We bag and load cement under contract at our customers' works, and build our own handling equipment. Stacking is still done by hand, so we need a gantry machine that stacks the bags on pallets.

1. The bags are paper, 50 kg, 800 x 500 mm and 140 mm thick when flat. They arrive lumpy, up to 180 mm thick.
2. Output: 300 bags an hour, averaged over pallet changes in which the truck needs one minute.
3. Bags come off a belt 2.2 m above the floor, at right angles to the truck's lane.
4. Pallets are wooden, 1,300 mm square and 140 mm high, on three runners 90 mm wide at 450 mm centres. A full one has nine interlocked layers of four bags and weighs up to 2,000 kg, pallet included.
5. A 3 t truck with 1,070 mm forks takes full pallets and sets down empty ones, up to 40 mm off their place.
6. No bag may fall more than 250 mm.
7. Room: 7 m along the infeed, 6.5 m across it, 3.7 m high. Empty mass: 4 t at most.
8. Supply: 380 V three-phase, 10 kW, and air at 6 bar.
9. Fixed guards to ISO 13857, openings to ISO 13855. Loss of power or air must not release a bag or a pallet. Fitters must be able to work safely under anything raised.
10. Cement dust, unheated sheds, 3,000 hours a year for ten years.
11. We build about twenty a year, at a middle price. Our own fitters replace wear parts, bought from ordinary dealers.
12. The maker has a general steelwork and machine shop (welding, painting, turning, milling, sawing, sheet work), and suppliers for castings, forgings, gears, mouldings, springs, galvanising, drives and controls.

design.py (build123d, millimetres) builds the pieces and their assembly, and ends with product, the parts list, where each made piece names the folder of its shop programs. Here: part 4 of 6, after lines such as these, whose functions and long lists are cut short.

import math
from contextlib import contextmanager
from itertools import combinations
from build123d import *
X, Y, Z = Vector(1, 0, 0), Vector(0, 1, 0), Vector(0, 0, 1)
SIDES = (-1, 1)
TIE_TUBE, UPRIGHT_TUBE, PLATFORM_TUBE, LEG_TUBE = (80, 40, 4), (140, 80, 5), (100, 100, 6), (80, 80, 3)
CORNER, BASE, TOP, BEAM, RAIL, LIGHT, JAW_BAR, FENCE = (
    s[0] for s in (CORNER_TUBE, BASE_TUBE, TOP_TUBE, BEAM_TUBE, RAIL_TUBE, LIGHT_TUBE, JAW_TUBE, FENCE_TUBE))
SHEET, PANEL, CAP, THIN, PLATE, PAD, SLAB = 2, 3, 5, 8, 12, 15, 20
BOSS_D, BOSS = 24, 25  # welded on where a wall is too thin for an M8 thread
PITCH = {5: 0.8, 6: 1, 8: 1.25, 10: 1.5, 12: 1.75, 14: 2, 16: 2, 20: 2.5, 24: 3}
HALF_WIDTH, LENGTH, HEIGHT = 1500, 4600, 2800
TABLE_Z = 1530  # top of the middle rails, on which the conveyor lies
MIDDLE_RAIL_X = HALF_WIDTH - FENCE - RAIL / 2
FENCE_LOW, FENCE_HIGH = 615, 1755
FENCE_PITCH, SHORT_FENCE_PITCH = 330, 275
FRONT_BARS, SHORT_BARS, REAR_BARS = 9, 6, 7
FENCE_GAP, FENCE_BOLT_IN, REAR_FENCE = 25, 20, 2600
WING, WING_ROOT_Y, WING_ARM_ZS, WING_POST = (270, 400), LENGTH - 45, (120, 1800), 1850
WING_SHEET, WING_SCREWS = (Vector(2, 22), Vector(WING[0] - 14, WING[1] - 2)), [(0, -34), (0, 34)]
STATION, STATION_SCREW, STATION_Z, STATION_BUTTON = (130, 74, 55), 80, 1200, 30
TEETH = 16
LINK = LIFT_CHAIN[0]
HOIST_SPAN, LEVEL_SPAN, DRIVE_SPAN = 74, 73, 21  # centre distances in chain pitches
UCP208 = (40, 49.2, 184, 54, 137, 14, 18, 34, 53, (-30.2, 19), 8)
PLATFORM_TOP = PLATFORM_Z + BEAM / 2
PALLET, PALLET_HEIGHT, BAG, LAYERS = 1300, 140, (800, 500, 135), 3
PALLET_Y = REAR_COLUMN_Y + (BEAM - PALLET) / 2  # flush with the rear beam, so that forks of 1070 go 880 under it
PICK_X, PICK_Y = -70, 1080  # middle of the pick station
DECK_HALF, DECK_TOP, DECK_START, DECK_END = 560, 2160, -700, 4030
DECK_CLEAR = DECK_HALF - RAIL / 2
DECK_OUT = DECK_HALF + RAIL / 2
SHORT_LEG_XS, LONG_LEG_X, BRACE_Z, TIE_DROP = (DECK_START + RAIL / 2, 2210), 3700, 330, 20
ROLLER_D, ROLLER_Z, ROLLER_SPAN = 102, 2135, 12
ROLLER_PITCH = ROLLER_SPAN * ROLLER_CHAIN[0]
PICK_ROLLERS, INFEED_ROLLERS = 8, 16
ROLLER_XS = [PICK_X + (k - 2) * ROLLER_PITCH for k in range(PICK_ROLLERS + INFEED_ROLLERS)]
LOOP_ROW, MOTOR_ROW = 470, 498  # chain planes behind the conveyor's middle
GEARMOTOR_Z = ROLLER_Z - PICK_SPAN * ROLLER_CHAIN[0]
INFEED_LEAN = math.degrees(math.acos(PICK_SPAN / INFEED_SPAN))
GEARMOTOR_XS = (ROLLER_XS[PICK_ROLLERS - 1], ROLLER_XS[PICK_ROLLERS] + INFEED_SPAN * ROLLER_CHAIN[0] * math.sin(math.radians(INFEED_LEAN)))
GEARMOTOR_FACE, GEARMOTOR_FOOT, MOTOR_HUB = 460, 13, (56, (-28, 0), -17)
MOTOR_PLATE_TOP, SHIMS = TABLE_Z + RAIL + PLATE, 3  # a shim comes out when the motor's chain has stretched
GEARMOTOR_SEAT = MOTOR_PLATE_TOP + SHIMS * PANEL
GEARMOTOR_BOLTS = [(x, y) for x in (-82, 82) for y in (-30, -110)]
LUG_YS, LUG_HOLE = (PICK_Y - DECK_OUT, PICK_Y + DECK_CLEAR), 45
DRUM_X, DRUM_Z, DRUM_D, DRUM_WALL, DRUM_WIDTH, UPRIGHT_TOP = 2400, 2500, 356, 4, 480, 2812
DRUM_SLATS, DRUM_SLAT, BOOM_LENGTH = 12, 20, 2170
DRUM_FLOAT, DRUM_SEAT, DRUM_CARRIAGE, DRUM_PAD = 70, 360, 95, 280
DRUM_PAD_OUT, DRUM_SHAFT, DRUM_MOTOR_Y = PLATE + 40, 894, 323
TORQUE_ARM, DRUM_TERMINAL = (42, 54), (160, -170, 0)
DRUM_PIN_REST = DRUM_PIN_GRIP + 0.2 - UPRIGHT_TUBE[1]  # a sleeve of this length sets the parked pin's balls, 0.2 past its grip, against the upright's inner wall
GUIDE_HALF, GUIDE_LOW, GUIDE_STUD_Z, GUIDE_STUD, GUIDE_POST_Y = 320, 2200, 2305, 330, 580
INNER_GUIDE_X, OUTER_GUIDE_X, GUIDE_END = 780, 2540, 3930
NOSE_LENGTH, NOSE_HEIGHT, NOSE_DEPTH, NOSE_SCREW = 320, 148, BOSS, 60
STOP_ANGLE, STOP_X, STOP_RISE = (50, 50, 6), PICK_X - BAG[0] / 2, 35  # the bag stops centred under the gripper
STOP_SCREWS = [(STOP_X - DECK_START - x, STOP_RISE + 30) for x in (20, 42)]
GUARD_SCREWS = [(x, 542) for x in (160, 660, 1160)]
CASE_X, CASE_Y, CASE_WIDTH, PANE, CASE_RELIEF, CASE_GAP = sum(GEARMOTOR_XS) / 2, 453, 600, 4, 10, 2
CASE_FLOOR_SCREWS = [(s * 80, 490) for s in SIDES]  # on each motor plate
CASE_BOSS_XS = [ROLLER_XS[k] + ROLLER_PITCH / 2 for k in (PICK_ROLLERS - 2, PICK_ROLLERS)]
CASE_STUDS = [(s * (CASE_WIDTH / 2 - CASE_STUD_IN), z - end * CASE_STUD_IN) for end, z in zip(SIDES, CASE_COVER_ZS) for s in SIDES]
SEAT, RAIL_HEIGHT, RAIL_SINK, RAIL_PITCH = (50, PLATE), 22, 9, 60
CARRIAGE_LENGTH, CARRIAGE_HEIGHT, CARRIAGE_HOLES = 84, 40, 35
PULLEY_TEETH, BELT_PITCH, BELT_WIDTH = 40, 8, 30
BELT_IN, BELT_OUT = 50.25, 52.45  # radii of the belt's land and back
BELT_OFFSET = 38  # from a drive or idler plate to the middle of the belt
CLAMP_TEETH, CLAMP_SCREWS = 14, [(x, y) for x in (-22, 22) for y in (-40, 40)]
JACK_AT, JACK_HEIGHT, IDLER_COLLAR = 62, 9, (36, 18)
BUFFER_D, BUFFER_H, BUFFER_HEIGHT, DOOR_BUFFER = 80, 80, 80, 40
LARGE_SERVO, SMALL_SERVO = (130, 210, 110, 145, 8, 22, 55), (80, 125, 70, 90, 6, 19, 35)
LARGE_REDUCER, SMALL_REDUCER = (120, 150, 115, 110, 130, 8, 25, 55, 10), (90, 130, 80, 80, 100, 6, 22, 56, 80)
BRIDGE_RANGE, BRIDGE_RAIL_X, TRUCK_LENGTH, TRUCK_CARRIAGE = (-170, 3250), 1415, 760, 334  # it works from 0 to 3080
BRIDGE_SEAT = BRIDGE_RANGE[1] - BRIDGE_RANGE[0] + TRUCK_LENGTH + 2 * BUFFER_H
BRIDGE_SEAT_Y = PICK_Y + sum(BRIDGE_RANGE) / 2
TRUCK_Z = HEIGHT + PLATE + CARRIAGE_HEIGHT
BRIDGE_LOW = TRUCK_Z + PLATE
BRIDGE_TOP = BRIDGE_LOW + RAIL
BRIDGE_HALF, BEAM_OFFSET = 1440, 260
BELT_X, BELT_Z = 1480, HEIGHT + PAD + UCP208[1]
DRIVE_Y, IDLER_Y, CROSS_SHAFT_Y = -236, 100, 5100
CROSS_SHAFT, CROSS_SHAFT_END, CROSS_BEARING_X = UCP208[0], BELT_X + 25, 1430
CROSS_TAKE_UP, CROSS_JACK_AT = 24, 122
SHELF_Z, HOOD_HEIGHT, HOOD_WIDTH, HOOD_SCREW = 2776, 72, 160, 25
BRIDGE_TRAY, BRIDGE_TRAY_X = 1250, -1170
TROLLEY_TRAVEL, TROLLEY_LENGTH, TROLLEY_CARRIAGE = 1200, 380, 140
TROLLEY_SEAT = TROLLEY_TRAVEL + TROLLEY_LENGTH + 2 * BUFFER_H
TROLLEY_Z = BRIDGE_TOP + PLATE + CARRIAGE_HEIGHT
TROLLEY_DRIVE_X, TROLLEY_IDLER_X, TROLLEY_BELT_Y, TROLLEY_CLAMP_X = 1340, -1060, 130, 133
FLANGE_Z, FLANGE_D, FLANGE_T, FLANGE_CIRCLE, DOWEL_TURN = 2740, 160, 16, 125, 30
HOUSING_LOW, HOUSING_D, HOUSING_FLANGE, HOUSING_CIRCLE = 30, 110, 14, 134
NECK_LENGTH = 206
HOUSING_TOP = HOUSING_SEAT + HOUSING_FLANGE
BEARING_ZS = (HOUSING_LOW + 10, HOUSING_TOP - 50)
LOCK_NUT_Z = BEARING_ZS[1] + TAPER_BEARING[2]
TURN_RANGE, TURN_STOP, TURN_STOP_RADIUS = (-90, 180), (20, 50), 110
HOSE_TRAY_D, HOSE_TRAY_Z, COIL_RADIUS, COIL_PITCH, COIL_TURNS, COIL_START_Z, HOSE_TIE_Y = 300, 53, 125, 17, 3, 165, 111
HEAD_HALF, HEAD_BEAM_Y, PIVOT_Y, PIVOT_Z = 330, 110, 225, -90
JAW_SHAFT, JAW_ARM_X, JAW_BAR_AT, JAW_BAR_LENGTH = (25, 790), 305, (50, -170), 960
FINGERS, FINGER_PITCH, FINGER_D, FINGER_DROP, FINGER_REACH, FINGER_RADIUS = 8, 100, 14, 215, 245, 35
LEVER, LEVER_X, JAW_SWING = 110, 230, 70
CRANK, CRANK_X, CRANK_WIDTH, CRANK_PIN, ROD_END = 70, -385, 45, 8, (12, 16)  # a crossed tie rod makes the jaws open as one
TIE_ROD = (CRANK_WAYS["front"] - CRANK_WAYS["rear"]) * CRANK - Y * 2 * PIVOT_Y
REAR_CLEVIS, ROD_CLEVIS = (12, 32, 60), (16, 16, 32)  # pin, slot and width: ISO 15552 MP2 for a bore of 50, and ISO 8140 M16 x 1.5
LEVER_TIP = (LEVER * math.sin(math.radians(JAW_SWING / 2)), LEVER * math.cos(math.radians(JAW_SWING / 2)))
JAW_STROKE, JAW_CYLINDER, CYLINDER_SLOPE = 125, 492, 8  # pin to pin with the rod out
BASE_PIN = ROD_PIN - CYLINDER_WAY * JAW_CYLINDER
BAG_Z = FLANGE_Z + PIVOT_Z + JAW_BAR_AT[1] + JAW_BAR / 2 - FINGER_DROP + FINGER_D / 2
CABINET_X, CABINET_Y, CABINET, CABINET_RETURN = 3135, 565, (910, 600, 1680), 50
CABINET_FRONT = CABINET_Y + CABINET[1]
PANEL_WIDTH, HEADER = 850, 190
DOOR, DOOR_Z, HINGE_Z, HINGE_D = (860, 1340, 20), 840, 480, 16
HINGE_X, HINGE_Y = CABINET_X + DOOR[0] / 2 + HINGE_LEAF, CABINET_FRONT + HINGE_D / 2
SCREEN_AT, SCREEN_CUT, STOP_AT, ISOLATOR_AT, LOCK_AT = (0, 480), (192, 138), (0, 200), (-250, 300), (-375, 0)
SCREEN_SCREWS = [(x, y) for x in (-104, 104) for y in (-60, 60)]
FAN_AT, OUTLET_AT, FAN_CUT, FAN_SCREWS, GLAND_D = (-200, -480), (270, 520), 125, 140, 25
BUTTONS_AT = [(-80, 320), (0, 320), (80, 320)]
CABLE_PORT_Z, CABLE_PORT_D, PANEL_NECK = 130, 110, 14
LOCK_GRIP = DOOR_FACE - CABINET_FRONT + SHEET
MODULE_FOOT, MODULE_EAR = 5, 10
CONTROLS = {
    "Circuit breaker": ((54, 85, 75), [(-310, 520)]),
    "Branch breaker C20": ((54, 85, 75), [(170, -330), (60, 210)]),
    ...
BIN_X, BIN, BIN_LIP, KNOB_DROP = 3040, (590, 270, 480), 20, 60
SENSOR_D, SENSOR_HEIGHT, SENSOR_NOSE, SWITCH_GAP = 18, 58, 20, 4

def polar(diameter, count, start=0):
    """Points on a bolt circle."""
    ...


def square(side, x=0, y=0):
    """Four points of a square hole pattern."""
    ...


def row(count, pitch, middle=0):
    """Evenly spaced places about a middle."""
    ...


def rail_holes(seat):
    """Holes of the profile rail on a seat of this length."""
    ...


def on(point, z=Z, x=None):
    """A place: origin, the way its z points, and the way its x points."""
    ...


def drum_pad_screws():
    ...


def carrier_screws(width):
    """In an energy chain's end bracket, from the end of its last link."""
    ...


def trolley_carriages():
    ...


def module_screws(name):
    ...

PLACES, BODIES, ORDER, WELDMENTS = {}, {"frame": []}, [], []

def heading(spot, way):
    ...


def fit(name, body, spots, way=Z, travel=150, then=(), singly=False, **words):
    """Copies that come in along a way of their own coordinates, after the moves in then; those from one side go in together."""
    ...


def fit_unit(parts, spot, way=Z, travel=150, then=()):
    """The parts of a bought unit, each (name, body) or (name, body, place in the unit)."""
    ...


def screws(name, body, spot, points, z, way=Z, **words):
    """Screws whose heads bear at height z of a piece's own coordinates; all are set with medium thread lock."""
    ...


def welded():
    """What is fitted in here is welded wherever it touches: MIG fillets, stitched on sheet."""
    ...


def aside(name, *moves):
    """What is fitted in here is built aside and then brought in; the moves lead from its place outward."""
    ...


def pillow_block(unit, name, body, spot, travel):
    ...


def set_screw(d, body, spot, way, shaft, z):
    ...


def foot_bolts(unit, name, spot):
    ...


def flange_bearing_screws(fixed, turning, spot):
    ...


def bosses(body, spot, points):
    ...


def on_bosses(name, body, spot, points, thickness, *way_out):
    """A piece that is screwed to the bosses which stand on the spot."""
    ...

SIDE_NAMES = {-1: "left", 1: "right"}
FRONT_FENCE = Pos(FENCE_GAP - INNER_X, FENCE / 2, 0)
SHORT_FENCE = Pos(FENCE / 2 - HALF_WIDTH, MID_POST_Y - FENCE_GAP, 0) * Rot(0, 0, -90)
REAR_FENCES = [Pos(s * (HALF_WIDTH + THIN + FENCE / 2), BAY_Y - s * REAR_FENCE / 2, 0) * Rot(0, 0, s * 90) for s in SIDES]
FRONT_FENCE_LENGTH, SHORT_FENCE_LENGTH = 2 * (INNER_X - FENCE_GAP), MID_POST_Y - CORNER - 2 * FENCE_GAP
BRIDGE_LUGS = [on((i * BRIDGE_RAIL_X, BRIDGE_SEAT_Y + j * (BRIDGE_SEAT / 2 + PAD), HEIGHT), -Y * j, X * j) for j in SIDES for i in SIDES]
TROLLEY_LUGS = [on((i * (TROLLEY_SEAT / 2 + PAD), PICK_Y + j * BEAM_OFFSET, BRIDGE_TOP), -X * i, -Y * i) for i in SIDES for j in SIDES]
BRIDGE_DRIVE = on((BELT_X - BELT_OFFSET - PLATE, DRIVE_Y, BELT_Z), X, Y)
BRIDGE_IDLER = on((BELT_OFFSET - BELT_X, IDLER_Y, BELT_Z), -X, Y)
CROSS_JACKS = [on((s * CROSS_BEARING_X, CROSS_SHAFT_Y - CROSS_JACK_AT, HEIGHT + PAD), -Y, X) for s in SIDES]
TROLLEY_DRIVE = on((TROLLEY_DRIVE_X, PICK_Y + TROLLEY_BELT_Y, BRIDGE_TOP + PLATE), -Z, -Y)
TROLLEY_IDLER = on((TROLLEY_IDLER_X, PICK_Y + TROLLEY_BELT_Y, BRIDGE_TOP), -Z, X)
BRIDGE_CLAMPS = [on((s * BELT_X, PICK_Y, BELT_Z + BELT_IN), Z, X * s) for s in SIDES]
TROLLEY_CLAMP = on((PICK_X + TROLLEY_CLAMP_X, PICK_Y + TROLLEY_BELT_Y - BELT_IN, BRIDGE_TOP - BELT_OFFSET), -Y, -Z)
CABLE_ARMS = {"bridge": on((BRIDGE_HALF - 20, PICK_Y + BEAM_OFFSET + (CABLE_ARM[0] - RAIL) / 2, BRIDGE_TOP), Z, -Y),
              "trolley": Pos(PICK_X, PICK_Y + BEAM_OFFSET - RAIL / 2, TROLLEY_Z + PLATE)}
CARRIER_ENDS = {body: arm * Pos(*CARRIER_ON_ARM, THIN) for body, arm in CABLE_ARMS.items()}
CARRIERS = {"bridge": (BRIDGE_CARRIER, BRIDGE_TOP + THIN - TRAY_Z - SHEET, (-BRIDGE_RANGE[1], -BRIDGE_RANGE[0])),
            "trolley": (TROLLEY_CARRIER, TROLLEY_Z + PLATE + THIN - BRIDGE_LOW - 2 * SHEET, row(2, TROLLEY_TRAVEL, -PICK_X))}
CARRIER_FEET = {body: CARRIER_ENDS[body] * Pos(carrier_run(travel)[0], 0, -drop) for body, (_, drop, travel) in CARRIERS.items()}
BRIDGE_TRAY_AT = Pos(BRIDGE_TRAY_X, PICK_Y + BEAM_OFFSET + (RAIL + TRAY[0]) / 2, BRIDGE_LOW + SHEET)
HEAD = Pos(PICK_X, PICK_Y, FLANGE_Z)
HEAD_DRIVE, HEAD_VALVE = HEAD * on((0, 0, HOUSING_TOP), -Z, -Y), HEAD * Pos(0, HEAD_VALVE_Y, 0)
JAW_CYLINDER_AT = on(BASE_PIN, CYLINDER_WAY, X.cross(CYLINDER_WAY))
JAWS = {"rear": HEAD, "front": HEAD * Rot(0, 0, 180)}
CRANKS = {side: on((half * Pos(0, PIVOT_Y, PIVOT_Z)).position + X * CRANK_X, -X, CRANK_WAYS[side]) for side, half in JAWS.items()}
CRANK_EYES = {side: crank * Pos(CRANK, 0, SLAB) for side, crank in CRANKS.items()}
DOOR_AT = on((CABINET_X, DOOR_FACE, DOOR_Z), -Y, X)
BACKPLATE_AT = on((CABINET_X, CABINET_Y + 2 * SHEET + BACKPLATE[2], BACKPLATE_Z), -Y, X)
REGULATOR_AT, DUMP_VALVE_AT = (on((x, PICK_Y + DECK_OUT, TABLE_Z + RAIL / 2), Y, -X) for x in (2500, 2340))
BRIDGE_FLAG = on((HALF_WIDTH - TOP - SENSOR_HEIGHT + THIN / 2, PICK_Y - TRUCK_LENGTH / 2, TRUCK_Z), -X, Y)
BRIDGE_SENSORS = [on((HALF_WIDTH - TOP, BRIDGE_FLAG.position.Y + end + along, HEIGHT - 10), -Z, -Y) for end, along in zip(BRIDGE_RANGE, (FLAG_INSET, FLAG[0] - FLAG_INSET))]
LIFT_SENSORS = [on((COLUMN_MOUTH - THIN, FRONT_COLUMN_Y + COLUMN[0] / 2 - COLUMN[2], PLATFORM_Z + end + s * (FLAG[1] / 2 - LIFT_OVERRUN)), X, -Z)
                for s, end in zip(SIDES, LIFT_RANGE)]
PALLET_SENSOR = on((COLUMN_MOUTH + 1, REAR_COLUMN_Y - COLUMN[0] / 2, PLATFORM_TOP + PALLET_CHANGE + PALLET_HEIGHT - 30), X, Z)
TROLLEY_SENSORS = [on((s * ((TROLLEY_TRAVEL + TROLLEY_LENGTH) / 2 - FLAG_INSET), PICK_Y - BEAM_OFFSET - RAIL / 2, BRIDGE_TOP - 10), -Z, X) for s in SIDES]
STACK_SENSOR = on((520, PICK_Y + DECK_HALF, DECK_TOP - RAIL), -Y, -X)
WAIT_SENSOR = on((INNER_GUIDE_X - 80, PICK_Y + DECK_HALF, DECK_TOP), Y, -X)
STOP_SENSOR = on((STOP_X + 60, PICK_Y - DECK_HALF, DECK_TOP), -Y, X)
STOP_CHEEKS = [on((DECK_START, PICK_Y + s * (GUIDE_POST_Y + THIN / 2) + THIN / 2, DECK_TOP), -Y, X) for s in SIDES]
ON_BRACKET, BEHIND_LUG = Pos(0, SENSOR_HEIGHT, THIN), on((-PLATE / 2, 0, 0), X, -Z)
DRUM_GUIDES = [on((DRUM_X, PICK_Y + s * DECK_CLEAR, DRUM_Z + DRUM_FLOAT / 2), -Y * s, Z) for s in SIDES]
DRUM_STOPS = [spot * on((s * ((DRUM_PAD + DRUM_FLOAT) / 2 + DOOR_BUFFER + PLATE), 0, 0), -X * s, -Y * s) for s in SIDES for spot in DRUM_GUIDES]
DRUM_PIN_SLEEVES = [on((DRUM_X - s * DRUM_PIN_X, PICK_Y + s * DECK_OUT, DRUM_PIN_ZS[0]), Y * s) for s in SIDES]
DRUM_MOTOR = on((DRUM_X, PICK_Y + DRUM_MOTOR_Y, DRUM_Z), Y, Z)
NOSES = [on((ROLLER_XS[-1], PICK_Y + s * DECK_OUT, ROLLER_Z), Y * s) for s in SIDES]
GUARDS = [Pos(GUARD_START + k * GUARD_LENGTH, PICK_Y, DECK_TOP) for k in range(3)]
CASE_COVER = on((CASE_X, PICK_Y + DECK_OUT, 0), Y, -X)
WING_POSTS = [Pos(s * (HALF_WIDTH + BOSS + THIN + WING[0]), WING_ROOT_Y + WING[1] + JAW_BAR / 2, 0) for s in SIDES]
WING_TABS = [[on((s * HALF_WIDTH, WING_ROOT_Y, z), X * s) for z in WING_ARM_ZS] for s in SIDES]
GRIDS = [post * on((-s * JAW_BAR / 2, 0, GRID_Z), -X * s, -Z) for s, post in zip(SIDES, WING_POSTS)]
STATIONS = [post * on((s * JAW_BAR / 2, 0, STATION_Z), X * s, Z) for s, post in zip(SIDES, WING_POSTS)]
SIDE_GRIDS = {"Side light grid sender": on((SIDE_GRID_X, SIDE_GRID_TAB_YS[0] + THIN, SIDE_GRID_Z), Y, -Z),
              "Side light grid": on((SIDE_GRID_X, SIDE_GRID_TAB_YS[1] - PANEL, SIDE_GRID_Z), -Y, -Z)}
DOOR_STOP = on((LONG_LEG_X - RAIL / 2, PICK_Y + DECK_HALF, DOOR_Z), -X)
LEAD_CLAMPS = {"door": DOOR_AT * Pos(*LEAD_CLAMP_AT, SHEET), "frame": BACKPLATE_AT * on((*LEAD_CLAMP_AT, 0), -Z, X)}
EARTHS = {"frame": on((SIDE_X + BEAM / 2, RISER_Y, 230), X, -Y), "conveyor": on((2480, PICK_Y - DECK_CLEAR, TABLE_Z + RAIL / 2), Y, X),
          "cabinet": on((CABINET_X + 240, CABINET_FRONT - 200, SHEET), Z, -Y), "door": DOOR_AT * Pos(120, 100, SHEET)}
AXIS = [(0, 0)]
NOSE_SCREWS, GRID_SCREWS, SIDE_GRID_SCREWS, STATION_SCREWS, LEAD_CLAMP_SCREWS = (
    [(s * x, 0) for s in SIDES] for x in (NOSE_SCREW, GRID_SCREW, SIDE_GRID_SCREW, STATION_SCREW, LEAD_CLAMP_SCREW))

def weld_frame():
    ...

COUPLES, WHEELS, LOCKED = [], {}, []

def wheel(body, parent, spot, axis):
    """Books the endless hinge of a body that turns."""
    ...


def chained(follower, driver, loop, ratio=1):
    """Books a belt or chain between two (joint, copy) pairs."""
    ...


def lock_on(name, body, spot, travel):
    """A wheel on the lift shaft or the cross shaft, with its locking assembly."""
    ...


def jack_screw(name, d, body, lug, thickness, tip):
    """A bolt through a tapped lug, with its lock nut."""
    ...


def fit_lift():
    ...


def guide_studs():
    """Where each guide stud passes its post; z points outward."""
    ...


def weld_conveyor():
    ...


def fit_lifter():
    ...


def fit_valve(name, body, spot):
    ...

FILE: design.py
def fit_chain_case():
    fit("Motor chain case", "frame", [on((CASE_X, PICK_Y + CASE_Y, MOTOR_PLATE_TOP), Y, -X)], -Z, 200, [Z * 600])
    seats = [Pos(motor + x, PICK_Y + y, MOTOR_PLATE_TOP + PANE) for motor in GEARMOTOR_XS for x, y in CASE_FLOOR_SCREWS]
    seats += [on((x, PICK_Y + CASE_Y, ROLLER_Z), -Y) for x in CASE_BOSS_XS]
    fit("Washer M8", "frame", seats, travel=30)
    fit("Cap screw M8x16", "frame", [seat * Pos(0, 0, 2) for seat in seats], travel=30)


def fit_chain_cover():
    seats = [CASE_COVER * Pos(*point, PANE) for point in CASE_STUDS]
    fit("Motor chain cover", "frame", [CASE_COVER], travel=40)
    fit("Washer M8", "frame", seats, travel=30)
    fit("Nut M8", "frame", [seat * Pos(0, 0, 2) for seat in seats], travel=30)


def fit_rollers():
    fit("Large sleeve", "frame", [on((x, PICK_Y + s * DECK_CLEAR, ROLLER_Z), Y * s) for s in SIDES for x in ROLLER_XS], -Z)
    fit_chain_case()
    sections = (("pick rollers", range(PICK_ROLLERS - 1, -1, -1), "Pick", -X, 0), ("infeed rollers", range(PICK_ROLLERS, len(ROLLER_XS)), "Infeed", X, INFEED_LEAN))
    for x, (joint, numbers, name, way, lean) in zip(GEARMOTOR_XS, sections):
        motor = on((x, PICK_Y + GEARMOTOR_FACE, GEARMOTOR_Z), Y)
        hub = motor * Pos(0, 0, MOTOR_ROW - GEARMOTOR_FACE)
        wheel(joint, "frame", hub, -Y)
        for k in range(SHIMS):
            fit("Motor shim", "frame", [Pos(x, PICK_Y + GEARMOTOR_FACE, MOTOR_PLATE_TOP + k * PANEL)])
        with aside(name.lower() + " gearmotor", Y * -70, Z * 150):
            fit_unit([("Gearmotor", "frame"), ("Gearmotor shaft", joint)], motor)
            pinion, = fit("Motor sprocket", joint, [hub])
            set_screw(6, joint, hub, Y, 22, MOTOR_HUB[2])
        screws("Bolt M10x35", "frame", Pos(x, PICK_Y + GEARMOTOR_FACE, GEARMOTOR_SEAT), GEARMOTOR_BOLTS, GEARMOTOR_FOOT)
        rollers = []
        for k in numbers:
            spot, body = on((ROLLER_XS[k], PICK_Y, ROLLER_Z), Y), f"roller {k + 1}"
            wheel(body, "frame", spot, -Y)
            past_lugs = [X * ROLLER_PITCH] if abs(ROLLER_XS[k] - DRUM_X) < ROLLER_D else []
            rollers.append((body, fit_unit([("Roller", body), ("Roller axle", "frame")], spot, -Y, 110, [*past_lugs, Z * 90])[0]))
        down, = fit(name + " motor chain", "frame", [on((ROLLER_XS[numbers[0]], PICK_Y + MOTOR_ROW, ROLLER_Z), Y, -Z) * Rot(0, 0, -lean)], in_place="threaded")
        chained(rollers[0], (joint, pinion), down)
        # Each roller drives the next by a short loop, in the two rows by turns; such loops wrap half of each sprocket and need no take-up.
        loops = [on((ROLLER_XS[k], PICK_Y + (LOOP_ROW, MOTOR_ROW)[n % 2], ROLLER_Z), Y, way) for n, k in enumerate(numbers[:-1])]
        for driver, roller, loop in zip(rollers, rollers[1:], fit("Roller loop chain", "frame", loops, in_place="threaded")):
            chained(roller, driver, loop)
    fit("Bolt M12x100", "frame", [on((x, PICK_Y + s * DECK_OUT, ROLLER_Z), Y * s) for s in SIDES for x in ROLLER_XS], travel=115)
    fit_chain_cover()
    for spot in GUARDS:
        on_bosses("Chain guard", "frame", spot, GUARD_SCREWS, PANEL, Y * -200, Z * 450, X * 4700)

def fit_drum():
    slide, drum = "drum slide", on((DRUM_X, PICK_Y, DRUM_Z), Y, Z)
    pads = [guide * Pos(-DRUM_FLOAT / 2, 0, DRUM_PAD_OUT) for guide in DRUM_GUIDES]
    bearings = [pad * Pos(0, 0, PAD) for pad in pads]
    for guide in DRUM_GUIDES:
        fit_rail("Drum", "frame", slide, guide * Pos(0, 0, PLATE), DRUM_SEAT, row(2, 2 * DRUM_CARRIAGE, -DRUM_FLOAT / 2), Z * 80, X * 300, Z * 600)
    fit("Drum buffer", "frame", [lug * Pos(0, DRUM_PAD_OUT + PAD / 2, PLATE) for lug in DRUM_STOPS[2:]], Z, 15, [X * 150])
    fit("Drum buffer", "frame", [lug * Pos(0, DRUM_PAD_OUT + PAD / 2, PLATE) for lug in DRUM_STOPS[:2]], Z, 15, [X * 150],
        aside={copy: (0, 0, DRUM_FLOAT / 2) for copy in BODIES[slide]})
    for pad in pads:
        fit("Drum bearing pad", slide, [pad])
        screws("Cap screw M6x20", slide, pad, drum_pad_screws(), PAD)
    wheel("drum", slide, drum, Y)
    with aside("drum", X * 500):
        with welded():
            fit("Drum shell", "drum", [drum * Pos(0, 0, CAP - DRUM_WIDTH / 2)])
            fit("Drum disc", "drum", [drum * on((0, 0, s * (DRUM_WIDTH / 2 - CAP)), Z * s) for s in SIDES])
            fit("Drum shaft", "drum", [drum * Pos(0, 0, -DRUM_SHAFT / 2)], travel=DRUM_SHAFT)
            fit("Drum slat", "drum", [drum * Rot(0, 0, 360 * k / DRUM_SLATS) * on((DRUM_D / 2, 0, 0), X) for k in range(DRUM_SLATS)])
        fit_unit([("Drum gearmotor", slide), ("Drum gearmotor shaft", "drum")], DRUM_MOTOR, travel=250)
        for spot in bearings:
            fit_unit([("Flange bearing", slide), ("Flange bearing ring", "drum")], spot, -Z)
    for spot in bearings:
        flange_bearing_screws(slide, "drum", spot)
    fit("Large sleeve", slide, [DRUM_MOTOR * Pos(-DRUM_CARRIAGE, 0, TORQUE_ARM[1])], Y, 400)
    screws("Bolt M12x100", slide, DRUM_MOTOR, [(-DRUM_CARRIAGE, 0)], TORQUE_ARM[0], -Z, then=(X * 110, Z * 500))
    fit("Drum pin", "frame", [sleeve_at * Pos(0, 0, DRUM_PIN_REST) for sleeve_at in DRUM_PIN_SLEEVES], travel=200)


def fit_deck():
    with aside("end stop", Z * 150), welded():
        fit("End stop", "frame", [on((STOP_X, PICK_Y, DECK_TOP + STOP_RISE), Z, -X)])
        for s, cheek in zip(SIDES, STOP_CHEEKS):
            fit("Stop end plate", "frame", [cheek * Pos(0, 0, s * THIN)], Z * -s)
    for s, cheek in zip(SIDES, STOP_CHEEKS):
        screws("Cap screw M8x16", "frame", cheek, STOP_SCREWS, THIN * (s < 0), Z * -s)
    studs = guide_studs()
    for k, s in enumerate((-1, -1, 1, 1)):
        name, x = (("Inner guide", INNER_GUIDE_X), ("Outer guide", OUTER_GUIDE_X))[k % 2]
        pair = studs[2 * k:2 * k + 2]
        with aside(f"bag guide {k + 1}", Y * (-s * 230), X * 3500):
            with welded():
                fit(name, "frame", [on((x, PICK_Y + s * (GUIDE_HALF + PANEL / 2) + PANEL / 2, GUIDE_LOW), -Y, X)])
                for rib, spot in zip(("Guide rib" if k % 2 else "Short guide rib", "Guide rib"), pair):
                    fit(rib, "frame", [spot * Pos(0, GUIDE_LOW - GUIDE_STUD_Z, GUIDE_HALF + PANEL - GUIDE_POST_Y)])
                fit("Guide stud", "frame", [spot * Pos(0, 0, GUIDE_HALF + GUIDE_STUD - GUIDE_POST_Y) for spot in pair])
            fit("Nut M16", "frame", [spot * on((0, 0, 0), -Z) for spot in pair], -Z)
    fit("Nut M16", "frame", [spot * Pos(0, 0, THIN) for spot in studs])
    for s, nose in zip(SIDES, NOSES):
        cover = nose * Pos(0, 0, NOSE_DEPTH)
        with aside(f"{SIDE_NAMES[s]} nose cover", Y * (s * 100)), welded():
            fit("Nose cover", "frame", [cover])
            for end in SIDES:
                fit("Nose rim", "frame", [cover * on((0, -end * NOSE_HEIGHT / 2, -NOSE_DEPTH / 2), Y * end, Z)], -X)
        screws("Cap screw M8x16", "frame", cover, NOSE_SCREWS, PANEL)
    fit_valve("Air regulator", "frame", REGULATOR_AT * Pos(0, 0, THIN))
    fit_valve("Dump valve", "frame", DUMP_VALVE_AT * Pos(0, 0, THIN))
    fit("Door buffer", "frame", [DOOR_STOP * Pos(0, 0, BOSS)])
    on_bosses("Earth lug", "frame", EARTHS["conveyor"], AXIS, SHEET)


def fit_conveyor():
    holes = [(x, y - LUG_HOLE) for x in (SHORT_LEG_XS[0], MIDDLE_RAIL_X) for y in LUG_YS]
    fit("Large sleeve", "frame", [on((x, y, TABLE_Z), -Z) for x, y in holes], -Z)
    with aside("conveyor", Z * 343, X * 2420, Z * 1500):
        with welded():
            weld_conveyor()
        fit("Photocell", "frame", [spot * ON_BRACKET for spot in (WAIT_SENSOR, STOP_SENSOR, STACK_SENSOR)], singly=True)
        fit_lifter()
        fit_rollers()
    screws("Bolt M12x110", "frame", Pos(0, 0, TABLE_Z), holes, THIN, then=(Z * 160, Y * -200), singly=True)
    fit("Nut M12", "frame", [on((x, y, TABLE_Z - RAIL), -Z) for x, y in holes], travel=40)
    fit_deck()
    fit_drum()


def fit_rail(name, fixed, moving, spot, seat, carriages, *way_out):
    """A screw in every hole; the carriages are pushed aside for those that they cover."""
    _, *names = fit_unit([(name + " rail", fixed)] + [(name + " carriage", moving, Pos(x, 0, 0)) for x in carriages], spot, then=way_out)
    push = CARRIAGE_LENGTH + 12
    covered = [hole for hole in rail_holes(seat) if any(abs(hole - x) < push / 2 for x in carriages)]
    screws("Cap screw M6x20", fixed, spot, [(x, 0) for x in rail_holes(seat) if x not in covered], RAIL_HEIGHT - RAIL_SINK)
    screws("Cap screw M6x20", fixed, spot, [(x, 0) for x in covered], RAIL_HEIGHT - RAIL_SINK, aside={copy: heading(spot, X * push) for copy in names})


def fit_servo(name, size, servo, fixed, rotor, output, spot, *way_out):
    """A planetary reducer and its servo; the spot is the reducer's output face."""
    wheel(rotor, fixed, spot, Vector(heading(spot, Z)))
    _, fast, slow = fit_unit([(name + " reducer", fixed), (name + " reducer input", rotor), (name + " reducer output", output)], spot, -Z)
    if size == LARGE_REDUCER:
        screws("Cap screw M8x25", fixed, spot, polar(size[4], 4, 45), PLATE, then=way_out)
    else:
        screws("Cap screw M6x20", fixed, spot, polar(size[4], 4), -2 * size[5], -Z)
    face = spot * Pos(0, 0, -size[1])
    fit_unit([(name + " servo", fixed), (name + " servo rotor", rotor)], face, -Z)
    screws("Cap screw M8x25" if size == LARGE_REDUCER else "Cap screw M6x20", fixed, face, polar(servo[3], 4, 45), -1.5 * servo[4], -Z)
    return {"follows": rotor, "ratio": size[8], "between": [fast, slow], "unit": True}


def fit_pulley(body, spot, *way_out):
    copy, = fit("Belt pulley", body, [spot], Z, 60, way_out)
    set_screw(6, body, spot, Y, LARGE_REDUCER[6], -27)
    return body, copy


def fit_idler(fixed, body, spot):
    """The spot is on the slotted plate, z toward the belt, x toward the jack screw that tensions it."""
    middle = spot * Pos(0, 0, BELT_OFFSET)
    fit("Idler axle", fixed, [spot])
    fit("Washer M16", fixed, [spot * on((0, 0, -PLATE), -Z)], travel=40)
    fit("Nut M16", fixed, [spot * on((0, 0, -PLATE - 3), -Z)], travel=40)
    jack_screw(body, 8, fixed, spot * on((JACK_AT, 0, JACK_HEIGHT), X), PLATE, IDLER_COLLAR[0] / 2 - JACK_AT)
    copy, _ = fit_unit([("Idler pulley", body), ("Idler pulley ring", fixed, Pos(0, 0, IDLER_COLLAR[1] - BELT_OFFSET))], middle)
    fit("Washer M8", fixed, [middle * Pos(0, 0, 20)], travel=40)
    screws("Cap screw M8x25", fixed, middle, [(0, 0)], 22)
    return body, copy


def fit_clamp(body, spot, *way_out):
    copy, = fit("Belt clamp", body, [spot], -Z, 10, way_out)
    screws("Cap screw M6x25", body, spot, CLAMP_SCREWS, BELT_OUT - BELT_IN + PLATE, then=way_out)
    return body, copy


def fit_bridge():
    for s in SIDES:
        fit_rail("Bridge", "frame", "bridge", on((s * BRIDGE_RAIL_X, BRIDGE_SEAT_Y, HEIGHT + PLATE), Z, Y), BRIDGE_SEAT,
                 row(2, 2 * TRUCK_CARRIAGE, PICK_Y - BRIDGE_SEAT_Y))
    fit("Buffer", "frame", [spot * Pos(0, BUFFER_HEIGHT, PAD) for spot in BRIDGE_LUGS], travel=30)
    trucks = [on((s * BRIDGE_RAIL_X, PICK_Y, TRUCK_Z), Z, X * s) for s in SIDES]
    ys, middle = row(2, 2 * BEAM_OFFSET, PICK_Y), BRIDGE_LOW + RAIL / 2
    with aside("bridge", Z * 400), welded():
        fit("Truck plate", "bridge", trucks)
        fit("Strike plate", "bridge", [truck * on((0, s * TRUCK_LENGTH / 2, PLATE), -Y * s, X * s) for truck in trucks for s in SIDES], Y)
        fit("Bridge beam", "bridge", [Pos(-BRIDGE_HALF, y, middle) for y in ys])
        fit("Bridge tie", "bridge", [Pos(s * (BRIDGE_HALF - TIE_TUBE[1] / 2), ys[0] + RAIL / 2, middle) for s in SIDES])
        fit("Bridge cap", "bridge", [on((s * BRIDGE_HALF, y, middle), X * s) for s in SIDES for y in ys])
        fit("Bridge belt bracket", "bridge", [spot * Pos(0, 0, BELT_OUT - BELT_IN) for spot in BRIDGE_CLAMPS], X)
        fit("Trolley rail seat", "bridge", [Pos(0, y, BRIDGE_TOP) for y in ys])
        fit("Trolley buffer lug", "bridge", TROLLEY_LUGS, Y)
        fit("Trolley buffer gusset", "bridge", [spot * BEHIND_LUG for spot in TROLLEY_LUGS], Y)
        fit("Trolley drive plate", "bridge", [Pos(TROLLEY_DRIVE_X, PICK_Y, BRIDGE_TOP)])
        fit("Trolley idler plate", "bridge", [Pos(TROLLEY_IDLER_X, PICK_Y, BRIDGE_TOP)])
        fit("Jack lug", "bridge", [TROLLEY_IDLER * on((JACK_AT, 0, 0), X, Y)], Y)
        for k in range(2):
            fit("Bridge tray", "bridge", [BRIDGE_TRAY_AT * Pos(k * BRIDGE_TRAY, 0, 0)])
        fit("Sensor bracket", "bridge", TROLLEY_SENSORS, Y)
        fit("Switch flag", "bridge", [BRIDGE_FLAG], Y)
        fit("Cable arm", "bridge", [CABLE_ARMS["bridge"]])
    for truck in trucks:
        screws("Cap screw M6x20", "bridge", truck, [p for s in SIDES for p in square(CARRIAGE_HOLES, 0, s * TRUCK_CARRIAGE)], PLATE)

    drive = BRIDGE_DRIVE * Rot(0, 0, 90)
    gearing = fit_servo("Large", LARGE_REDUCER, LARGE_SERVO, "frame", "bridge rotor", "bridge pulley", drive)
    driver = fit_pulley("bridge pulley", drive * Pos(0, 0, PLATE + BELT_OFFSET))
    idler = fit_idler("frame", "bridge idler", BRIDGE_IDLER)
    bearings, rear = [on((s * CROSS_BEARING_X, CROSS_SHAFT_Y, BELT_Z), X * s, Z) for s in SIDES], []
    for s, lug in zip(SIDES, CROSS_JACKS):
        jack_screw(SIDE_NAMES[s] + " cross", 8, "frame", lug * Pos(0, JACK_HEIGHT, 0), PLATE, UCP208[2] / 2 - CROSS_JACK_AT)
    with aside("cross shaft", Z * 300):
        fit("Cross shaft", "cross shaft", [on((-CROSS_SHAFT_END, CROSS_SHAFT_Y, BELT_Z), X, Z)])
        for bearing in bearings:
            pillow_block(UCP208, "Cross pillow block", "cross shaft", bearing, 150)
            rear.append(lock_on("Cross pulley", "cross shaft", bearing * Pos(0, 0, BELT_X - CROSS_BEARING_X), 60))
    for bearing in bearings:
        foot_bolts(UCP208, "Bolt M14x55", bearing)
        for name, under in (("Washer M14", 0), ("Nut M14", 2.5)):
            fit(name, "frame", [bearing * on((-UCP208[1] - PAD - under, s * UCP208[4] / 2, 0), -X) for s in SIDES], travel=40)
    left, = fit("Left bridge belt", "frame", [on((-BELT_X, IDLER_Y, BELT_Z), X, Y)], in_place="threaded")
    right, = fit("Right bridge belt", "frame", [on((BELT_X, DRIVE_Y, BELT_Z), X, Y)], in_place="threaded")
    clamps = [fit_clamp("bridge", spot, X * s * 400) for s, spot in zip(SIDES, BRIDGE_CLAMPS)]
    for body, spot in (("bridge pulley", drive), ("cross shaft", bearings[1]), ("bridge idler", BRIDGE_IDLER)):
        wheel(body, "frame", spot, X)
    chained(driver, clamps[1], right, ratio=-360 / (PULLEY_TEETH * BELT_PITCH))
    chained(rear[1], driver, right)
    chained(idler, rear[0], left)
    COUPLES.append({**gearing, "drive": "bridge pulley"})
    hood = on((BELT_OFFSET + PLATE / 2 - BELT_X, IDLER_Y, BELT_Z + HOOD_HEIGHT + SHEET), -Z, -X)
    with aside("hood", Z * 200), welded():
        fit("Pulley hood", "frame", [hood], -Z)
        fit("Hood cheek", "frame", [hood * on((HOOD_WIDTH / 2, 0, 0), X, Y)])
    screws("Cap screw M6x12", "frame", hood, [(0, end * HOOD_SCREW) for end in SIDES], 0, -Z)


def fit_trolley():
    for y in row(2, 2 * BEAM_OFFSET, PICK_Y):
        fit_rail("Trolley", "bridge", "trolley", Pos(0, y, BRIDGE_TOP + PLATE), TROLLEY_SEAT, row(2, 2 * TROLLEY_CARRIAGE, PICK_X))
    fit("Buffer", "bridge", [spot * Pos(0, BUFFER_HEIGHT, PAD) for spot in TROLLEY_LUGS], travel=30)
    trolley = Pos(PICK_X, PICK_Y, TROLLEY_Z)
    with aside("trolley", Z * 300), welded():
        fit("Trolley plate", "trolley", [trolley])
        fit("Switch flag", "trolley", [trolley * on((s * TROLLEY_LENGTH / 2, s * THIN / 2 - BEAM_OFFSET - RAIL / 2 - SENSOR_HEIGHT, 0), -Y * s, -X * s) for s in SIDES], Y)
        fit("Strike plate", "trolley", [trolley * on((i * TROLLEY_LENGTH / 2, j * BEAM_OFFSET, PLATE), -X * i, -Y * i) for i in SIDES for j in SIDES], Y)
        fit("Trolley belt bracket", "trolley", [TROLLEY_CLAMP * Pos(0, 0, BELT_OUT - BELT_IN)], X)
        fit("Trolley neck", "trolley", [trolley * Pos(0, 0, -NECK_LENGTH)], -Z)
        fit("Hose tie", "trolley", [HEAD * on((-20, -CORNER / 2, COIL_START_Z), X, Z)], Y)
        fit("Hose tray", "trolley", [HEAD * Pos(0, 0, HOSE_TRAY_Z)], -Z)
        fit("Neck plate", "trolley", [trolley * Pos(0, 0, -NECK_LENGTH - THIN)], -Z)
        fit("Cable arm", "trolley", [CABLE_ARMS["trolley"]])
    screws("Cap screw M6x20", "trolley", trolley, [p for x, y in trolley_carriages() for p in square(CARRIAGE_HOLES, x, y)], PLATE)
    gearing = fit_servo("Large", LARGE_REDUCER, LARGE_SERVO, "bridge", "trolley rotor", "trolley pulley", TROLLEY_DRIVE, X * -300, Z * 500)
    driver = fit_pulley("trolley pulley", TROLLEY_DRIVE * Pos(0, 0, PLATE + BELT_OFFSET), X * -300, Z * 500)
    idler = fit_idler("bridge", "trolley idler", TROLLEY_IDLER)
    belt, = fit("Trolley belt", "bridge", [TROLLEY_IDLER * Pos(0, 0, BELT_OFFSET)], in_place="threaded")
    wheel("trolley pulley", "bridge", TROLLEY_DRIVE, -Z)
    wheel("trolley idler", "bridge", TROLLEY_IDLER, -Z)
    chained(driver, fit_clamp("trolley", TROLLEY_CLAMP, X * 300, Z * 400), belt, ratio=-360 / (PULLEY_TEETH * BELT_PITCH))
    chained(idler, driver, belt)
    COUPLES.append({**gearing, "drive": "trolley pulley"})
    fit("Limit switch", "bridge", [spot * ON_BRACKET for spot in TROLLEY_SENSORS], travel=40)


def fit_energy_chain(fixed, moving):
    holes = carrier_screws(CARRIERS[moving][0])
    for body, spot in ((fixed, CARRIER_FEET[moving]), (moving, CARRIER_ENDS[moving])):
        out = [Vector(heading(spot, X)) * 400, Z * 300]
        fit(moving.capitalize() + " energy chain", body, [spot], Z, 20, out)
        screws("Cap screw M8x16", body, spot, holes, CAP, then=out)
    fit("Nut M8", fixed, [CARRIER_FEET[moving] * on((x, y, -SHEET), -Z) for x, y in holes], travel=30)


def fit_turning_unit():
    lower, upper = HEAD * Pos(0, 0, BEARING_ZS[0]), HEAD * on((0, 0, LOCK_NUT_Z), -Z)
    with aside("spindle housing", Z * 400):
        fit("Spindle housing", "trolley", [HEAD])
        for spot in (lower, upper):
            fit_unit([("Bearing cup", "trolley"), ("Bearing cone", "head")], spot, -Z)
        fit("Shaft seal", "trolley", [HEAD * Pos(0, 0, HOUSING_LOW + 1)], -Z)
    screws("Cap screw M10x25", "trolley", HEAD, polar(HOUSING_CIRCLE, 4, 45), HOUSING_TOP)
    with aside("spindle", Z * -350):
        with welded():
            fit("Spindle", "head", [HEAD * Rot(0, 0, -90)])
            fit("Tool flange", "head", [HEAD], -Z)
        fit("Dowel", "head", [HEAD * Pos(*polar(FLANGE_CIRCLE, 1, DOWEL_TURN)[0], -10)], -Z)
    fit("Lock nut", "head", [HEAD * Pos(0, 0, LOCK_NUT_Z)])
    gearing = fit_servo("Small", SMALL_REDUCER, SMALL_SERVO, "trolley", "head rotor", "head", HEAD_DRIVE)
    COUPLES.append({**gearing, "drive": "head turn", "ratio": -SMALL_REDUCER[8]})


def fit_gripper():
    with aside("gripper", Z * -70, Y * 1500, Z * 1200):
        with welded():
            fit("Head plate", "head", [HEAD * Pos(0, 0, -PLATE)])
            fit("Turn stop pin", "head", [HEAD * Pos(-TURN_STOP_RADIUS, 0, 0)])
            fit("Hose tie", "head", [HEAD * on((COIL_RADIUS, HOSE_TIE_Y, 0), Y, -X)], Y)
            fit("Head beam", "head", [HEAD * Pos(-HEAD_HALF, s * HEAD_BEAM_Y, -PLATE - LIGHT / 2) for s in SIDES], -Z)
            fit("Head end plate", "head", [half * on((HEAD_HALF, 0, PIVOT_Z), X, Y) for half in JAWS.values()])
            for x in (-PAD, 0):
                fit("Cylinder lug", "head", [half * on(BASE_PIN + X * x, X, Y) for half in JAWS.values()], -X)
        fit_valve("Solenoid valve", "head", HEAD_VALVE)
        for side, half in JAWS.items():
            jaw, pivot = side + " jaw", half * Pos(0, PIVOT_Y, PIVOT_Z)
            bar = pivot * Pos(0, *JAW_BAR_AT)
            with aside(jaw, Z * -20, Vector(heading(half, Y)) * 2, Z * -200), welded():
                fit("Jaw shaft", jaw, [CRANKS[side] * on((0, 0, SLAB), -Z)])
                fit("Jaw lever", jaw, [pivot * on((-LEVER_X - PAD / 2, 0, 0), X, Vector(0, *LEVER_TIP))], -Z, 200)
                for s in SIDES:
                    fit("Jaw arm", jaw, [pivot * on((s * JAW_ARM_X - THIN / 2, 0, 0), X, Y)], Z * s)
                fit("Jaw bar", jaw, [bar * Pos(-JAW_BAR_LENGTH / 2, 0, 0)], -Z)
                fit("Finger", jaw, [bar * Pos(x, 0, JAW_BAR / 2) for x in row(FINGERS, FINGER_PITCH)], -Z)
            for s in SIDES:
                spot = pivot * on((s * (HEAD_HALF + PAD), 0, 0), X * s, Y)
                fit_unit([("Flange bearing", "head"), ("Flange bearing ring", jaw)], spot)
                flange_bearing_screws("head", jaw, spot)
            fit("Jaw crank", jaw, [CRANKS[side]])
            fit("Spring pin", jaw, [CRANKS[side] * on((0, -CRANK_WIDTH / 2, SLAB / 2), Y)], travel=50)
            cylinder = half * JAW_CYLINDER_AT
            fit_unit([("Jaw cylinder", side + " barrel"), ("Jaw piston", side + " piston")], cylinder, X)
            rear, front = (cylinder * on((0, clevis[2] / 2, z), Y) for clevis, z in ((REAR_CLEVIS, 0), (ROD_CLEVIS, JAW_CYLINDER)))
            fit("Rear clevis screw", side + " barrel", [rear], travel=90)
            fit("Lock nut M10", side + " barrel", [rear * on((0, 0, -REAR_CLEVIS[2]), -Z)], travel=25)
            fit("Washer M16", side + " piston", [front], travel=25)
            fit("Rod clevis screw", side + " piston", [front * Pos(0, 0, 3)], travel=65)
            fit("Lock nut M12", side + " piston", [front * on((0, 0, -ROD_CLEVIS[2]), -Z)], travel=25)
        fit("Tie rod", "tie rod", [on(CRANK_EYES["rear"].position, -X, TIE_ROD)])
        for side, eye in CRANK_EYES.items():
            fit("Tie rod screw", side + " jaw", [eye * Pos(0, 0, ROD_END[1])])
    screws("Cap screw M10x25", "head", HEAD, polar(FLANGE_CIRCLE, 6), -PLATE, -Z, then=(Z * -200, X * -1600))


def fit_cabinet():
    width, depth, height = CABINET
    middle = CABINET_Y + depth / 2
    sides = [on((CABINET_X + s * width / 2, middle, SHEET), -X * s, Z) for s in SIDES]
    hinges = [Pos(HINGE_X, HINGE_Y, DOOR_Z + s * HINGE_Z) for s in SIDES]
    with aside("cabinet", Z * 300):
        with welded():
            fit("Cabinet lid", "frame", [Pos(CABINET_X, middle, 0)])
            bosses("frame", EARTHS["cabinet"], AXIS)
            for s, side in zip(SIDES, sides):
                fit(f"Cabinet {SIDE_NAMES[s]} side", "frame", [side], X)
            fit("Cabinet back", "frame", [on((CABINET_X, CABINET_Y + SHEET, height / 2), Y)], -Y, height)
            fit("Mounting plate", "frame", [BACKPLATE_AT], -Z, depth)
            fit("Cabinet header", "frame", [on((CABINET_X, CABINET_FRONT - SHEET, z), Y) for z in (SHEET + HEADER / 2, height - SHEET - HEADER / 2)])
            fit("Cabinet lid", "frame", [Pos(CABINET_X, middle, height - SHEET)])
            fit("Hinge pin", "frame", hinges, Y)
            bosses("frame", LEAD_CLAMPS["frame"], LEAD_CLAMP_SCREWS)
        fit("Door gasket", "frame", [on((CABINET_X, CABINET_FRONT, DOOR_Z), Y)])
        on_bosses("Lead clamp", "frame", LEAD_CLAMPS["frame"], LEAD_CLAMP_SCREWS, CAP)
        on_bosses("Earth lug", "frame", EARTHS["cabinet"], AXIS, SHEET)
        for name, (_, places) in CONTROLS.items():
            fit(name, "frame", [BACKPLATE_AT * on((x, z, 0), -Z, -X) for x, z in places], travel=depth)
            screws("Cap screw M5x10", "frame", BACKPLATE_AT, module_screws(name), -MODULE_FOOT, -Z)
        port, gland = sides[0] * Pos(CABLE_PORT_Z - SHEET, 0, 0) * Rot(0, 0, -90), sides[1] * on((CABLE_PORT_Z - SHEET, 0, 0), -Z)
        fit("Cable entry", "frame", [port], -Z)
        fit("Cable gland", "frame", [gland])
        fit("Gland nut", "frame", [gland], -Z)
        with aside("door", Z * 40, Y * 200):
            with welded():
                fit("Cabinet door", "door", [DOOR_AT])
                fit("Hinge socket", "door", hinges, X)
                bosses("door", LEAD_CLAMPS["door"], LEAD_CLAMP_SCREWS)
                bosses("door", EARTHS["door"], AXIS)
            on_bosses("Lead clamp", "door", LEAD_CLAMPS["door"], LEAD_CLAMP_SCREWS, CAP)
            on_bosses("Earth lug", "door", EARTHS["door"], AXIS, SHEET)
            lock, screen = (DOOR_AT * on((x, y, 0), -Z, -X) for x, y in (LOCK_AT, SCREEN_AT))
            fit("Touch screen", "door", [screen])
            screws("Cap screw M5x10", "door", screen, SCREEN_SCREWS, -SHEET, -Z)
            for name, (x, y) in (("Filter fan", FAN_AT), ("Outlet filter", OUTLET_AT)):
                grille = DOOR_AT * on((x, y, 0), -Z, -X)
                fit(name, "door", [grille])
                screws("Cap screw M5x10", "door", grille, square(FAN_SCREWS), -SHEET, -Z)
            for name, points in (("Push button", BUTTONS_AT), ("Emergency stop", [STOP_AT]), ("Isolator", [ISOLATOR_AT])):
                spots = [DOOR_AT * on((x, y, 0), -Z, -X) for x, y in points]
                fit(name, "door", spots)
                fit(name + " contacts", "door", spots, -Z)
            fit_unit([("Door lock", "door"), ("Door lock knob", "lock")], lock)
            fit("Door lock nut", "door", [lock], -Z)
        door_open = {"then": (X * 200, Y * 300, Z * 1200), "aside": {copy: (0, depth, 0) for copy in BODIES["door"] + BODIES["lock"]}}
        fit("Door lock cam", "lock", [lock * Pos(0, 0, -LOCK_GRIP - 0.1)], -Z, 20, **door_open)
        screws("Cap screw M5x10", "lock", lock, [(0, 0)], -LOCK_GRIP - 4.1, -Z, **door_open)


def fit_box():
    box = Pos(BIN_X, CABINET_Y - BIN[1] / 2 - BIN_LIP, 0)
    ends = [box * on((s * BIN[0] / 2, 0, 0), X * s, Y * s) for s in SIDES]
    with aside("low box", Y * -400):
        with welded():
            for turn in (0, 180):
                fit("Box trough", "frame", [box * Rot(0, 0, turn)])
            fit("Box end", "frame", ends)
            fit("Box rim", "frame", [box * Pos(0, 0, BIN[2])])
        fit("Knob screw with thread lock", "frame", [end * on((0, BIN[2] - KNOB_DROP, 0), -Z) for end in ends], travel=40)
        fit("Box knob", "frame", [end * Pos(0, BIN[2] - KNOB_DROP, SHEET) for end in ends])

def fit_railings():
    runs = [("Front", FRONT_FENCE, FRONT_FENCE_LENGTH, FENCE_BOLT_IN, row(FRONT_BARS, FENCE_PITCH, FRONT_FENCE_LENGTH / 2)),
            ("Short", SHORT_FENCE, SHORT_FENCE_LENGTH, FENCE_BOLT_IN, [SHORT_FENCE_LENGTH - FENCE_BOLT_IN - k * SHORT_FENCE_PITCH for k in range(SHORT_BARS)])]
    runs += [("Rear", spot, REAR_FENCE, (REAR_FENCE - LEVEL_SPAN * LINK) / 2, row(REAR_BARS, FENCE_PITCH, REAR_FENCE / 2)) for spot in REAR_FENCES]
    for k, (name, spot, length, bolt_in, bars) in enumerate(runs):
        bolts = [spot * on((x, -FENCE / 2, z), -Y) for x in (bolt_in, length - bolt_in) for z in (FENCE_LOW, FENCE_HIGH)]
        with aside(f"railing {k + 1}", Vector(heading(spot, -Y)) * 200):
            with welded():
                fit(name + " railing rail", "frame", [spot * Pos(0, 0, FENCE_LOW)])
                fit("Railing bar", "frame", [spot * Pos(x, 0, FENCE_LOW + FENCE / 2) for x in bars])
                fit(name + " railing rail", "frame", [spot * Pos(0, 0, FENCE_HIGH)])
            fit("Small sleeve", "frame", [bolt * Pos(0, 0, -FENCE) for bolt in bolts], -Z)
        fit("Bolt M8x40", "frame", bolts, travel=60)


def fit_wings():
    for s, name, post, tabs, grid, station in zip(SIDES, ("Light grid sender", "Light grid"), WING_POSTS, WING_TABS, GRIDS, STATIONS):
        roots = [on((s * (HALF_WIDTH + BOSS + THIN), WING_ROOT_Y, z), Z * s, X * s) for z in (*WING_ARM_ZS, sum(WING_ARM_ZS) / 2)]
        way = WING_SHEET[1] - WING_SHEET[0]
        with aside(SIDE_NAMES[s] + " wing", X * (s * 300)), welded():
            fit("Wing post", "frame", [post])
            fit("Wing arm", "frame", [root * Pos(0, 0, -THIN / 2) for root in roots[:2]], -Y)
            fit("Wing panel", "frame", [roots[2] * on(WING_SHEET[0], way.cross(Z).normalized(), way)], -X, 500)
            fit("Wing tab", "frame", [tab * Pos(0, 0, BOSS) for tab in tabs], -Z)
            bosses("frame", grid, GRID_SCREWS)
            bosses("frame", station, STATION_SCREWS)
        for tab in tabs:
            screws("Cap screw M8x25", "frame", tab, WING_SCREWS, BOSS + THIN)
        on_bosses(name, "frame", grid, GRID_SCREWS, CAP)
        fit_unit([("Stop station", "frame"), ("Station emergency stop", "frame", Pos(STATION_BUTTON, 0, STATION[2])),
                  ("Station reset button", "frame", Pos(-STATION_BUTTON, 0, STATION[2]))], station * Pos(0, 0, BOSS))
        screws("Cap screw M8x16", "frame", station, STATION_SCREWS, BOSS + CAP)


def fit_side_curtain():
    """The receiver's two screws also hold the shield."""
    fit("Hoist shield", "frame", [SIDE_GRIDS["Side light grid"] * Rot(180, 0, 0)], -X, 80, [X * -300, Z * 3200])
    for (name, spot), screw in zip(SIDE_GRIDS.items(), ("Cap screw M8x12", "Cap screw M8x16")):
        out = [Vector(heading(spot, Z)) * 300, X * 600]
        fit(name, "frame", [spot], Z, 20, out)
        screws(screw, "frame", spot, SIDE_GRID_SCREWS, CAP, then=out)


STACK_Z = PLATFORM_TOP + PANEL + PALLET_HEIGHT


def bag_in_layer(layer, k):
    """Four bags lie round a chimney; every other layer is mirrored, so that they interlock."""
    return Pos(0, PALLET_Y, STACK_Z + layer * BAG[2]) * Rot(0, 0, 90 * k) * Pos((-1) ** layer * BAG[1] / 2, -BAG[0] / 2, 0)


def lay_out():
    with welded():
        weld_frame()
    fit_lift()
    fit_cabinet()
    fit_conveyor()
    fit_bridge()
    fit_trolley()
    fit_energy_chain("frame", "bridge")
    fit_energy_chain("bridge", "trolley")
    fit_turning_unit()
    fit_gripper()
    fit("Limit switch", "frame", [spot * ON_BRACKET for spot in BRIDGE_SENSORS], travel=40, then=(X * -150, Z * 600))
    fit("Limit switch", "frame", [spot * ON_BRACKET for spot in LIFT_SENSORS])
    fit("Photocell", "frame", [PALLET_SENSOR * ON_BRACKET])
    fit_wings()
    fit_side_curtain()
    on_bosses("Earth lug", "frame", EARTHS["frame"], AXIS, SHEET)
    fit_railings()
    fit_box()
    fit("Pallet", "platform", [Pos(0, PALLET_Y, PLATFORM_TOP + PANEL)])
    for layer in range(LAYERS):
        fit("Cement bag", "platform", [bag_in_layer(layer, k) for k in range(4)])
    fit("Cement bag", "bag", [Pos(PICK_X, PICK_Y, BAG_Z)], -X, 900)


# ---------------------------------------------------------------- what the pieces are

GREY, ORANGE, BLUE, DEEP_BLUE, IVORY = "#808684 paint", "#d07a1c paint", "#1f78c4 paint", "#1a5090 paint", "#d5cfc0 paint"
S235, S355, C45, DC01 = "mild steel S235", "structural steel S355", "steel C45", "steel DC01"


def made(material, finish, *names, folder=None):
    return {name: {"folder": folder or name.lower().replace(" ", "_"), "material": material, "finish": finish} for name in names}


def thread(d, start, end, male=False, pitch=None):
    return {"male": male, "d": d, "pitch": pitch or PITCH[d], "from": tuple(start), "to": tuple(end)}


def tapped(d, points, start, end, **words):
    return [thread(d, (x, y, start), (x, y, end), **words) for x, y in points]


def unit(sold_as, *parts):
    """A bought unit; each part is (name, material, finish, grams) and perhaps its threads."""
    return {name: {"bought": sold_as, "material": material, "finish": finish, "grams": grams, **({"threads": threads[0]} if threads else {})}
            for name, material, finish, grams, *threads in parts}


def radial_thread(d, way, shaft, outside, z):
    return [thread(d, way * (outside / 2) + Z * z, way * (shaft / 2) + Z * z)]


def chain_unit(name, size, chain, span, grams_a_metre):
    links = round(2 * span + TEETH)
    return unit(f"roller chain ISO 606 {size}, {links} links with the connecting link", (name, "steel", "blackened steel", round(links * chain[0] * grams_a_metre / 1000)))


def belt_unit(name, span):
    length = round(2 * span + PULLEY_TEETH * BELT_PITCH)
    return unit(f"timing belt HTD 8M, 30 wide, steel cords, open length {length}", (name, "rubber", "black rubber", round(0.17 * length)))


NECK, NECK_NUT = tapped(22, AXIS, 0, -PANEL_NECK, male=True, pitch=1.5), tapped(22, AXIS, -SHEET, -PANEL_NECK - 2, pitch=1.5)
SENSOR_THREAD = tapped(SENSOR_D, AXIS, 0, -SENSOR_NOSE, male=True, pitch=1)
CAP_SCREWS = [(5, 10), (5, 16), (6, 12), (6, 20), (6, 25), (8, 10), (8, 12), (8, 16), (8, 25), (10, 25), (10, 30)]
BOLTS = [(8, 40), (8, 80), (10, 35), (12, 30), (12, 100), (12, 110), (14, 30), (14, 55), (16, 40), (16, 45), (16, 65), (16, 80), (20, 30)]

PIECES = {
    **made(S235, GREY, "Corner post", "Post cap", "Base side rail", "Base end rail", "Top side rail", "Top end rail", "Outrigger", "Middle post", "Floor beam",
           "Front middle rail", "Rear middle rail", "Side middle rail", "Foot gusset", "Top gusset", "Rib", "Tube cap", "Railing tab", "Pedestal", "Pedestal cap",
           "Lift bearing pad", "Gearbox plate", "Pallet guide", "Platform joist", "Platform deck", "Keeper pad", "Front deck rail",
           "Short leg", "Long leg", "Conveyor tie", "Conveyor lug", "Motor plate", "Drum upright", "Upright cap", "Boom", "Boom plate",
           "Drum shell", "Drum disc", "Guide post", "Sensor bracket", "Lifter base", "Comb plate", "Comb cross tube", "Comb side tube",
           "Comb hoop", "Bridge rail seat", "Buffer lug", "Drive shelf", "Pedestal tie", "Jack lug", "Cross bearing pad",
           "Regulator plate", "Box rim", "Rear deck rail", "Lower rail", "Switch flag", "Gearbox slide",
           "Gearbox jack lug", "Tapped boss", "Chain guard", "Drum bearing pad", "Buffer gusset", "Rear lower rail", "Drum rail seat",
           "Drum stop lug", "Wing post", "Wing arm", "Wing tab", "Drum slat", "Column cleat", "Rear corner post", "Chain case boss", "Hoist shield",
           "Rear pallet guide", "Comb lock lug", "Drum pin sleeve"),
    **made(S235, "bright steel", "Large sleeve", "Small sleeve", "Shoe sleeve", "Motor shim"),
    **made(S235, IVORY, "Drive upright", "Idler upright"),
    **made(S235, ORANGE, "Trolley neck", "Neck plate", "Turn stop pin", "Cable arm", "Strike plate", "Stop end plate", "Hose tray", "Hose tie"),
    **made(S235, ORANGE, "Front railing rail", "Short railing rail", "Rear railing rail", "Railing bar", "Nose cover", "End stop", "Stop cheek",
           "Trolley rail seat", "Truck plate", "Bridge beam", "Bridge tie", "Bridge belt bracket", "Trolley belt bracket", "Trolley drive plate",
           "Trolley idler plate", "Trolley plate", "Head plate", "Head beam", "Head end plate", "Cylinder lug", "Jaw arm", "Jaw lever", "Jaw bar"),
    **made(S235, ORANGE, "Bridge cap", folder="tube_cap"),
    **made(S235, ORANGE, "Trolley buffer lug", folder="buffer_lug"),
    **made(S235, ORANGE, "Trolley buffer gusset", folder="buffer_gusset"),
    **made(S235, BLUE, "Front lift column", "Rear lift column", "Hoist mouth plate", "Level mouth plate", "Lift stop", "Nip guard"),
    **made(S235, DEEP_BLUE, "Inner guide", "Outer guide", "Short guide rib", "Guide rib"),
    **made(S355, GREY, "Platform beam", "Chain anchor", "Anchor lug", "Stop tongue", "Drum shaft"),
    **made(C45, "dark grey paint", "Lift shaft", "Cross shaft"),
    **made(S235, GREY, "Guard tab", folder="railing_tab"),
    **made(DC01, "dark grey paint", "Outer guard cheek", "Inner guard cheek", "Guard rim"),
    **made(S355, ORANGE, "Spindle housing", "Jaw shaft", "Jaw crank"),
    **made(S355, "dark grey paint", "Finger"),
    **made(S355, "bright steel", "Wheel axle", "Spindle", "Tool flange"),
    **made(C45, "blackened steel", "Idler axle"),
    **made("hardened shaft steel", "bright steel", "Guide rod"),
    **made("acetal (POM)", "black plastic", "Guide shoe"),
    **made("PET", "clear", "Motor chain case", "Motor chain cover"),
    **made(DC01, GREY, "Cabinet left side", "Cabinet right side", "Cabinet lid", "Cabinet back", "Cabinet header", "Mounting plate",
           "Cabinet door", "Box trough", "Box end", "Bridge tray", "Wing panel"),
    **made(DC01, BLUE, "Short cable tray", "Long cable tray"),
    **made(DC01, DEEP_BLUE, "Floor duct", "Riser duct"),
    **made(DC01, IVORY, "Pulley hood", "Hood cheek"),
    **made(DC01, ORANGE, "Nose rim"),

    **{f"Cap screw M{d}x{length}": {"bought": f"ISO4762 M{d}x{length}"} for d, length in CAP_SCREWS},
    **{f"Bolt M{d}x{length}": {"bought": f"ISO4017 M{d}x{length}"} for d, length in BOLTS},
    **{name: {"bought": standard} for name, standard in (
        ("Set screw M6x5", "ISO4026 M6x5"), ("Set screw M10x8", "ISO4026 M10x8"), ("Nut M12", "ISO4032 M12"), ("Nut M16", "ISO4032 M16"),
        ("Lock nut M10", "ISO7040 M10"), ("Thin nut M20", "ISO4035 M20x1.5"), ("Washer M16", "ISO7089 M16"), ("Dowel", "ISO2338 10x24"),
        ("Knob screw with thread lock", "ISO4762 M8x25"), ("Guide stud", f"ROD M16x{GUIDE_STUD}"), ("Nut M8", "ISO4032 M8"),
        ("Nut M24", "ISO4032 M24"), ("Washer M24", "ISO7089 M24"), ("Lock nut M12", "ISO7040 M12"), ("Nut M14", "ISO4032 M14"),
        ("Washer M14", "ISO7089 M14"), ("Set screw M8x8", "ISO4026 M8x8"))},
    **unit("weld stud M8 x 16, ISO 13918 PT, steel 4.8, copper plated", ("Weld stud", S235, "copper plated steel", 5.3, tapped(8, AXIS, 2, 16, male=True))),
    **unit("large washer ISO 7093 M8", ("Washer M8", "steel", "zinc steel", 6)),
    **unit("large washer ISO 7093 M16", ("Large washer M16", "steel", "zinc steel", 41)),
    **unit("large washer ISO 7093 M20", ("Washer M20", "steel", "zinc steel", 78)),
    **unit("shoulder screw ISO 7379 12 x 60, M10", ("Rear clevis screw", "steel", "blackened steel", 78, tapped(10, AXIS, -60, -76, male=True))),
    **unit("shoulder screw ISO 7379 16 x 35, M12", ("Rod clevis screw", "steel", "blackened steel", 105, tapped(12, AXIS, -35, -53, male=True))),
    **unit("shoulder screw ISO 7379 12 x 16, M10", ("Tie rod screw", "steel", "blackened steel", 40, tapped(10, AXIS, -16, -32, male=True))),
    **unit("adjustable tie rod with two lined rod ends, bore 12, 8 kN", ("Tie rod", "steel", "zinc steel", 560)),
    **unit("spring pin ISO 8752 8 x 45", ("Spring pin", "spring steel", "blackened steel", 11)),
    **unit("cellular polyurethane buffer 80 x 80, 400 J, with M12 stud", ("Buffer", "TPU", "black rubber", 300, tapped(12, AXIS, 0, -13, male=True))),
    **unit("rubber buffer 40 x 40 with M8 stud", ("Door buffer", "rubber", "black rubber", 75, tapped(8, AXIS, 0, -9, male=True))),
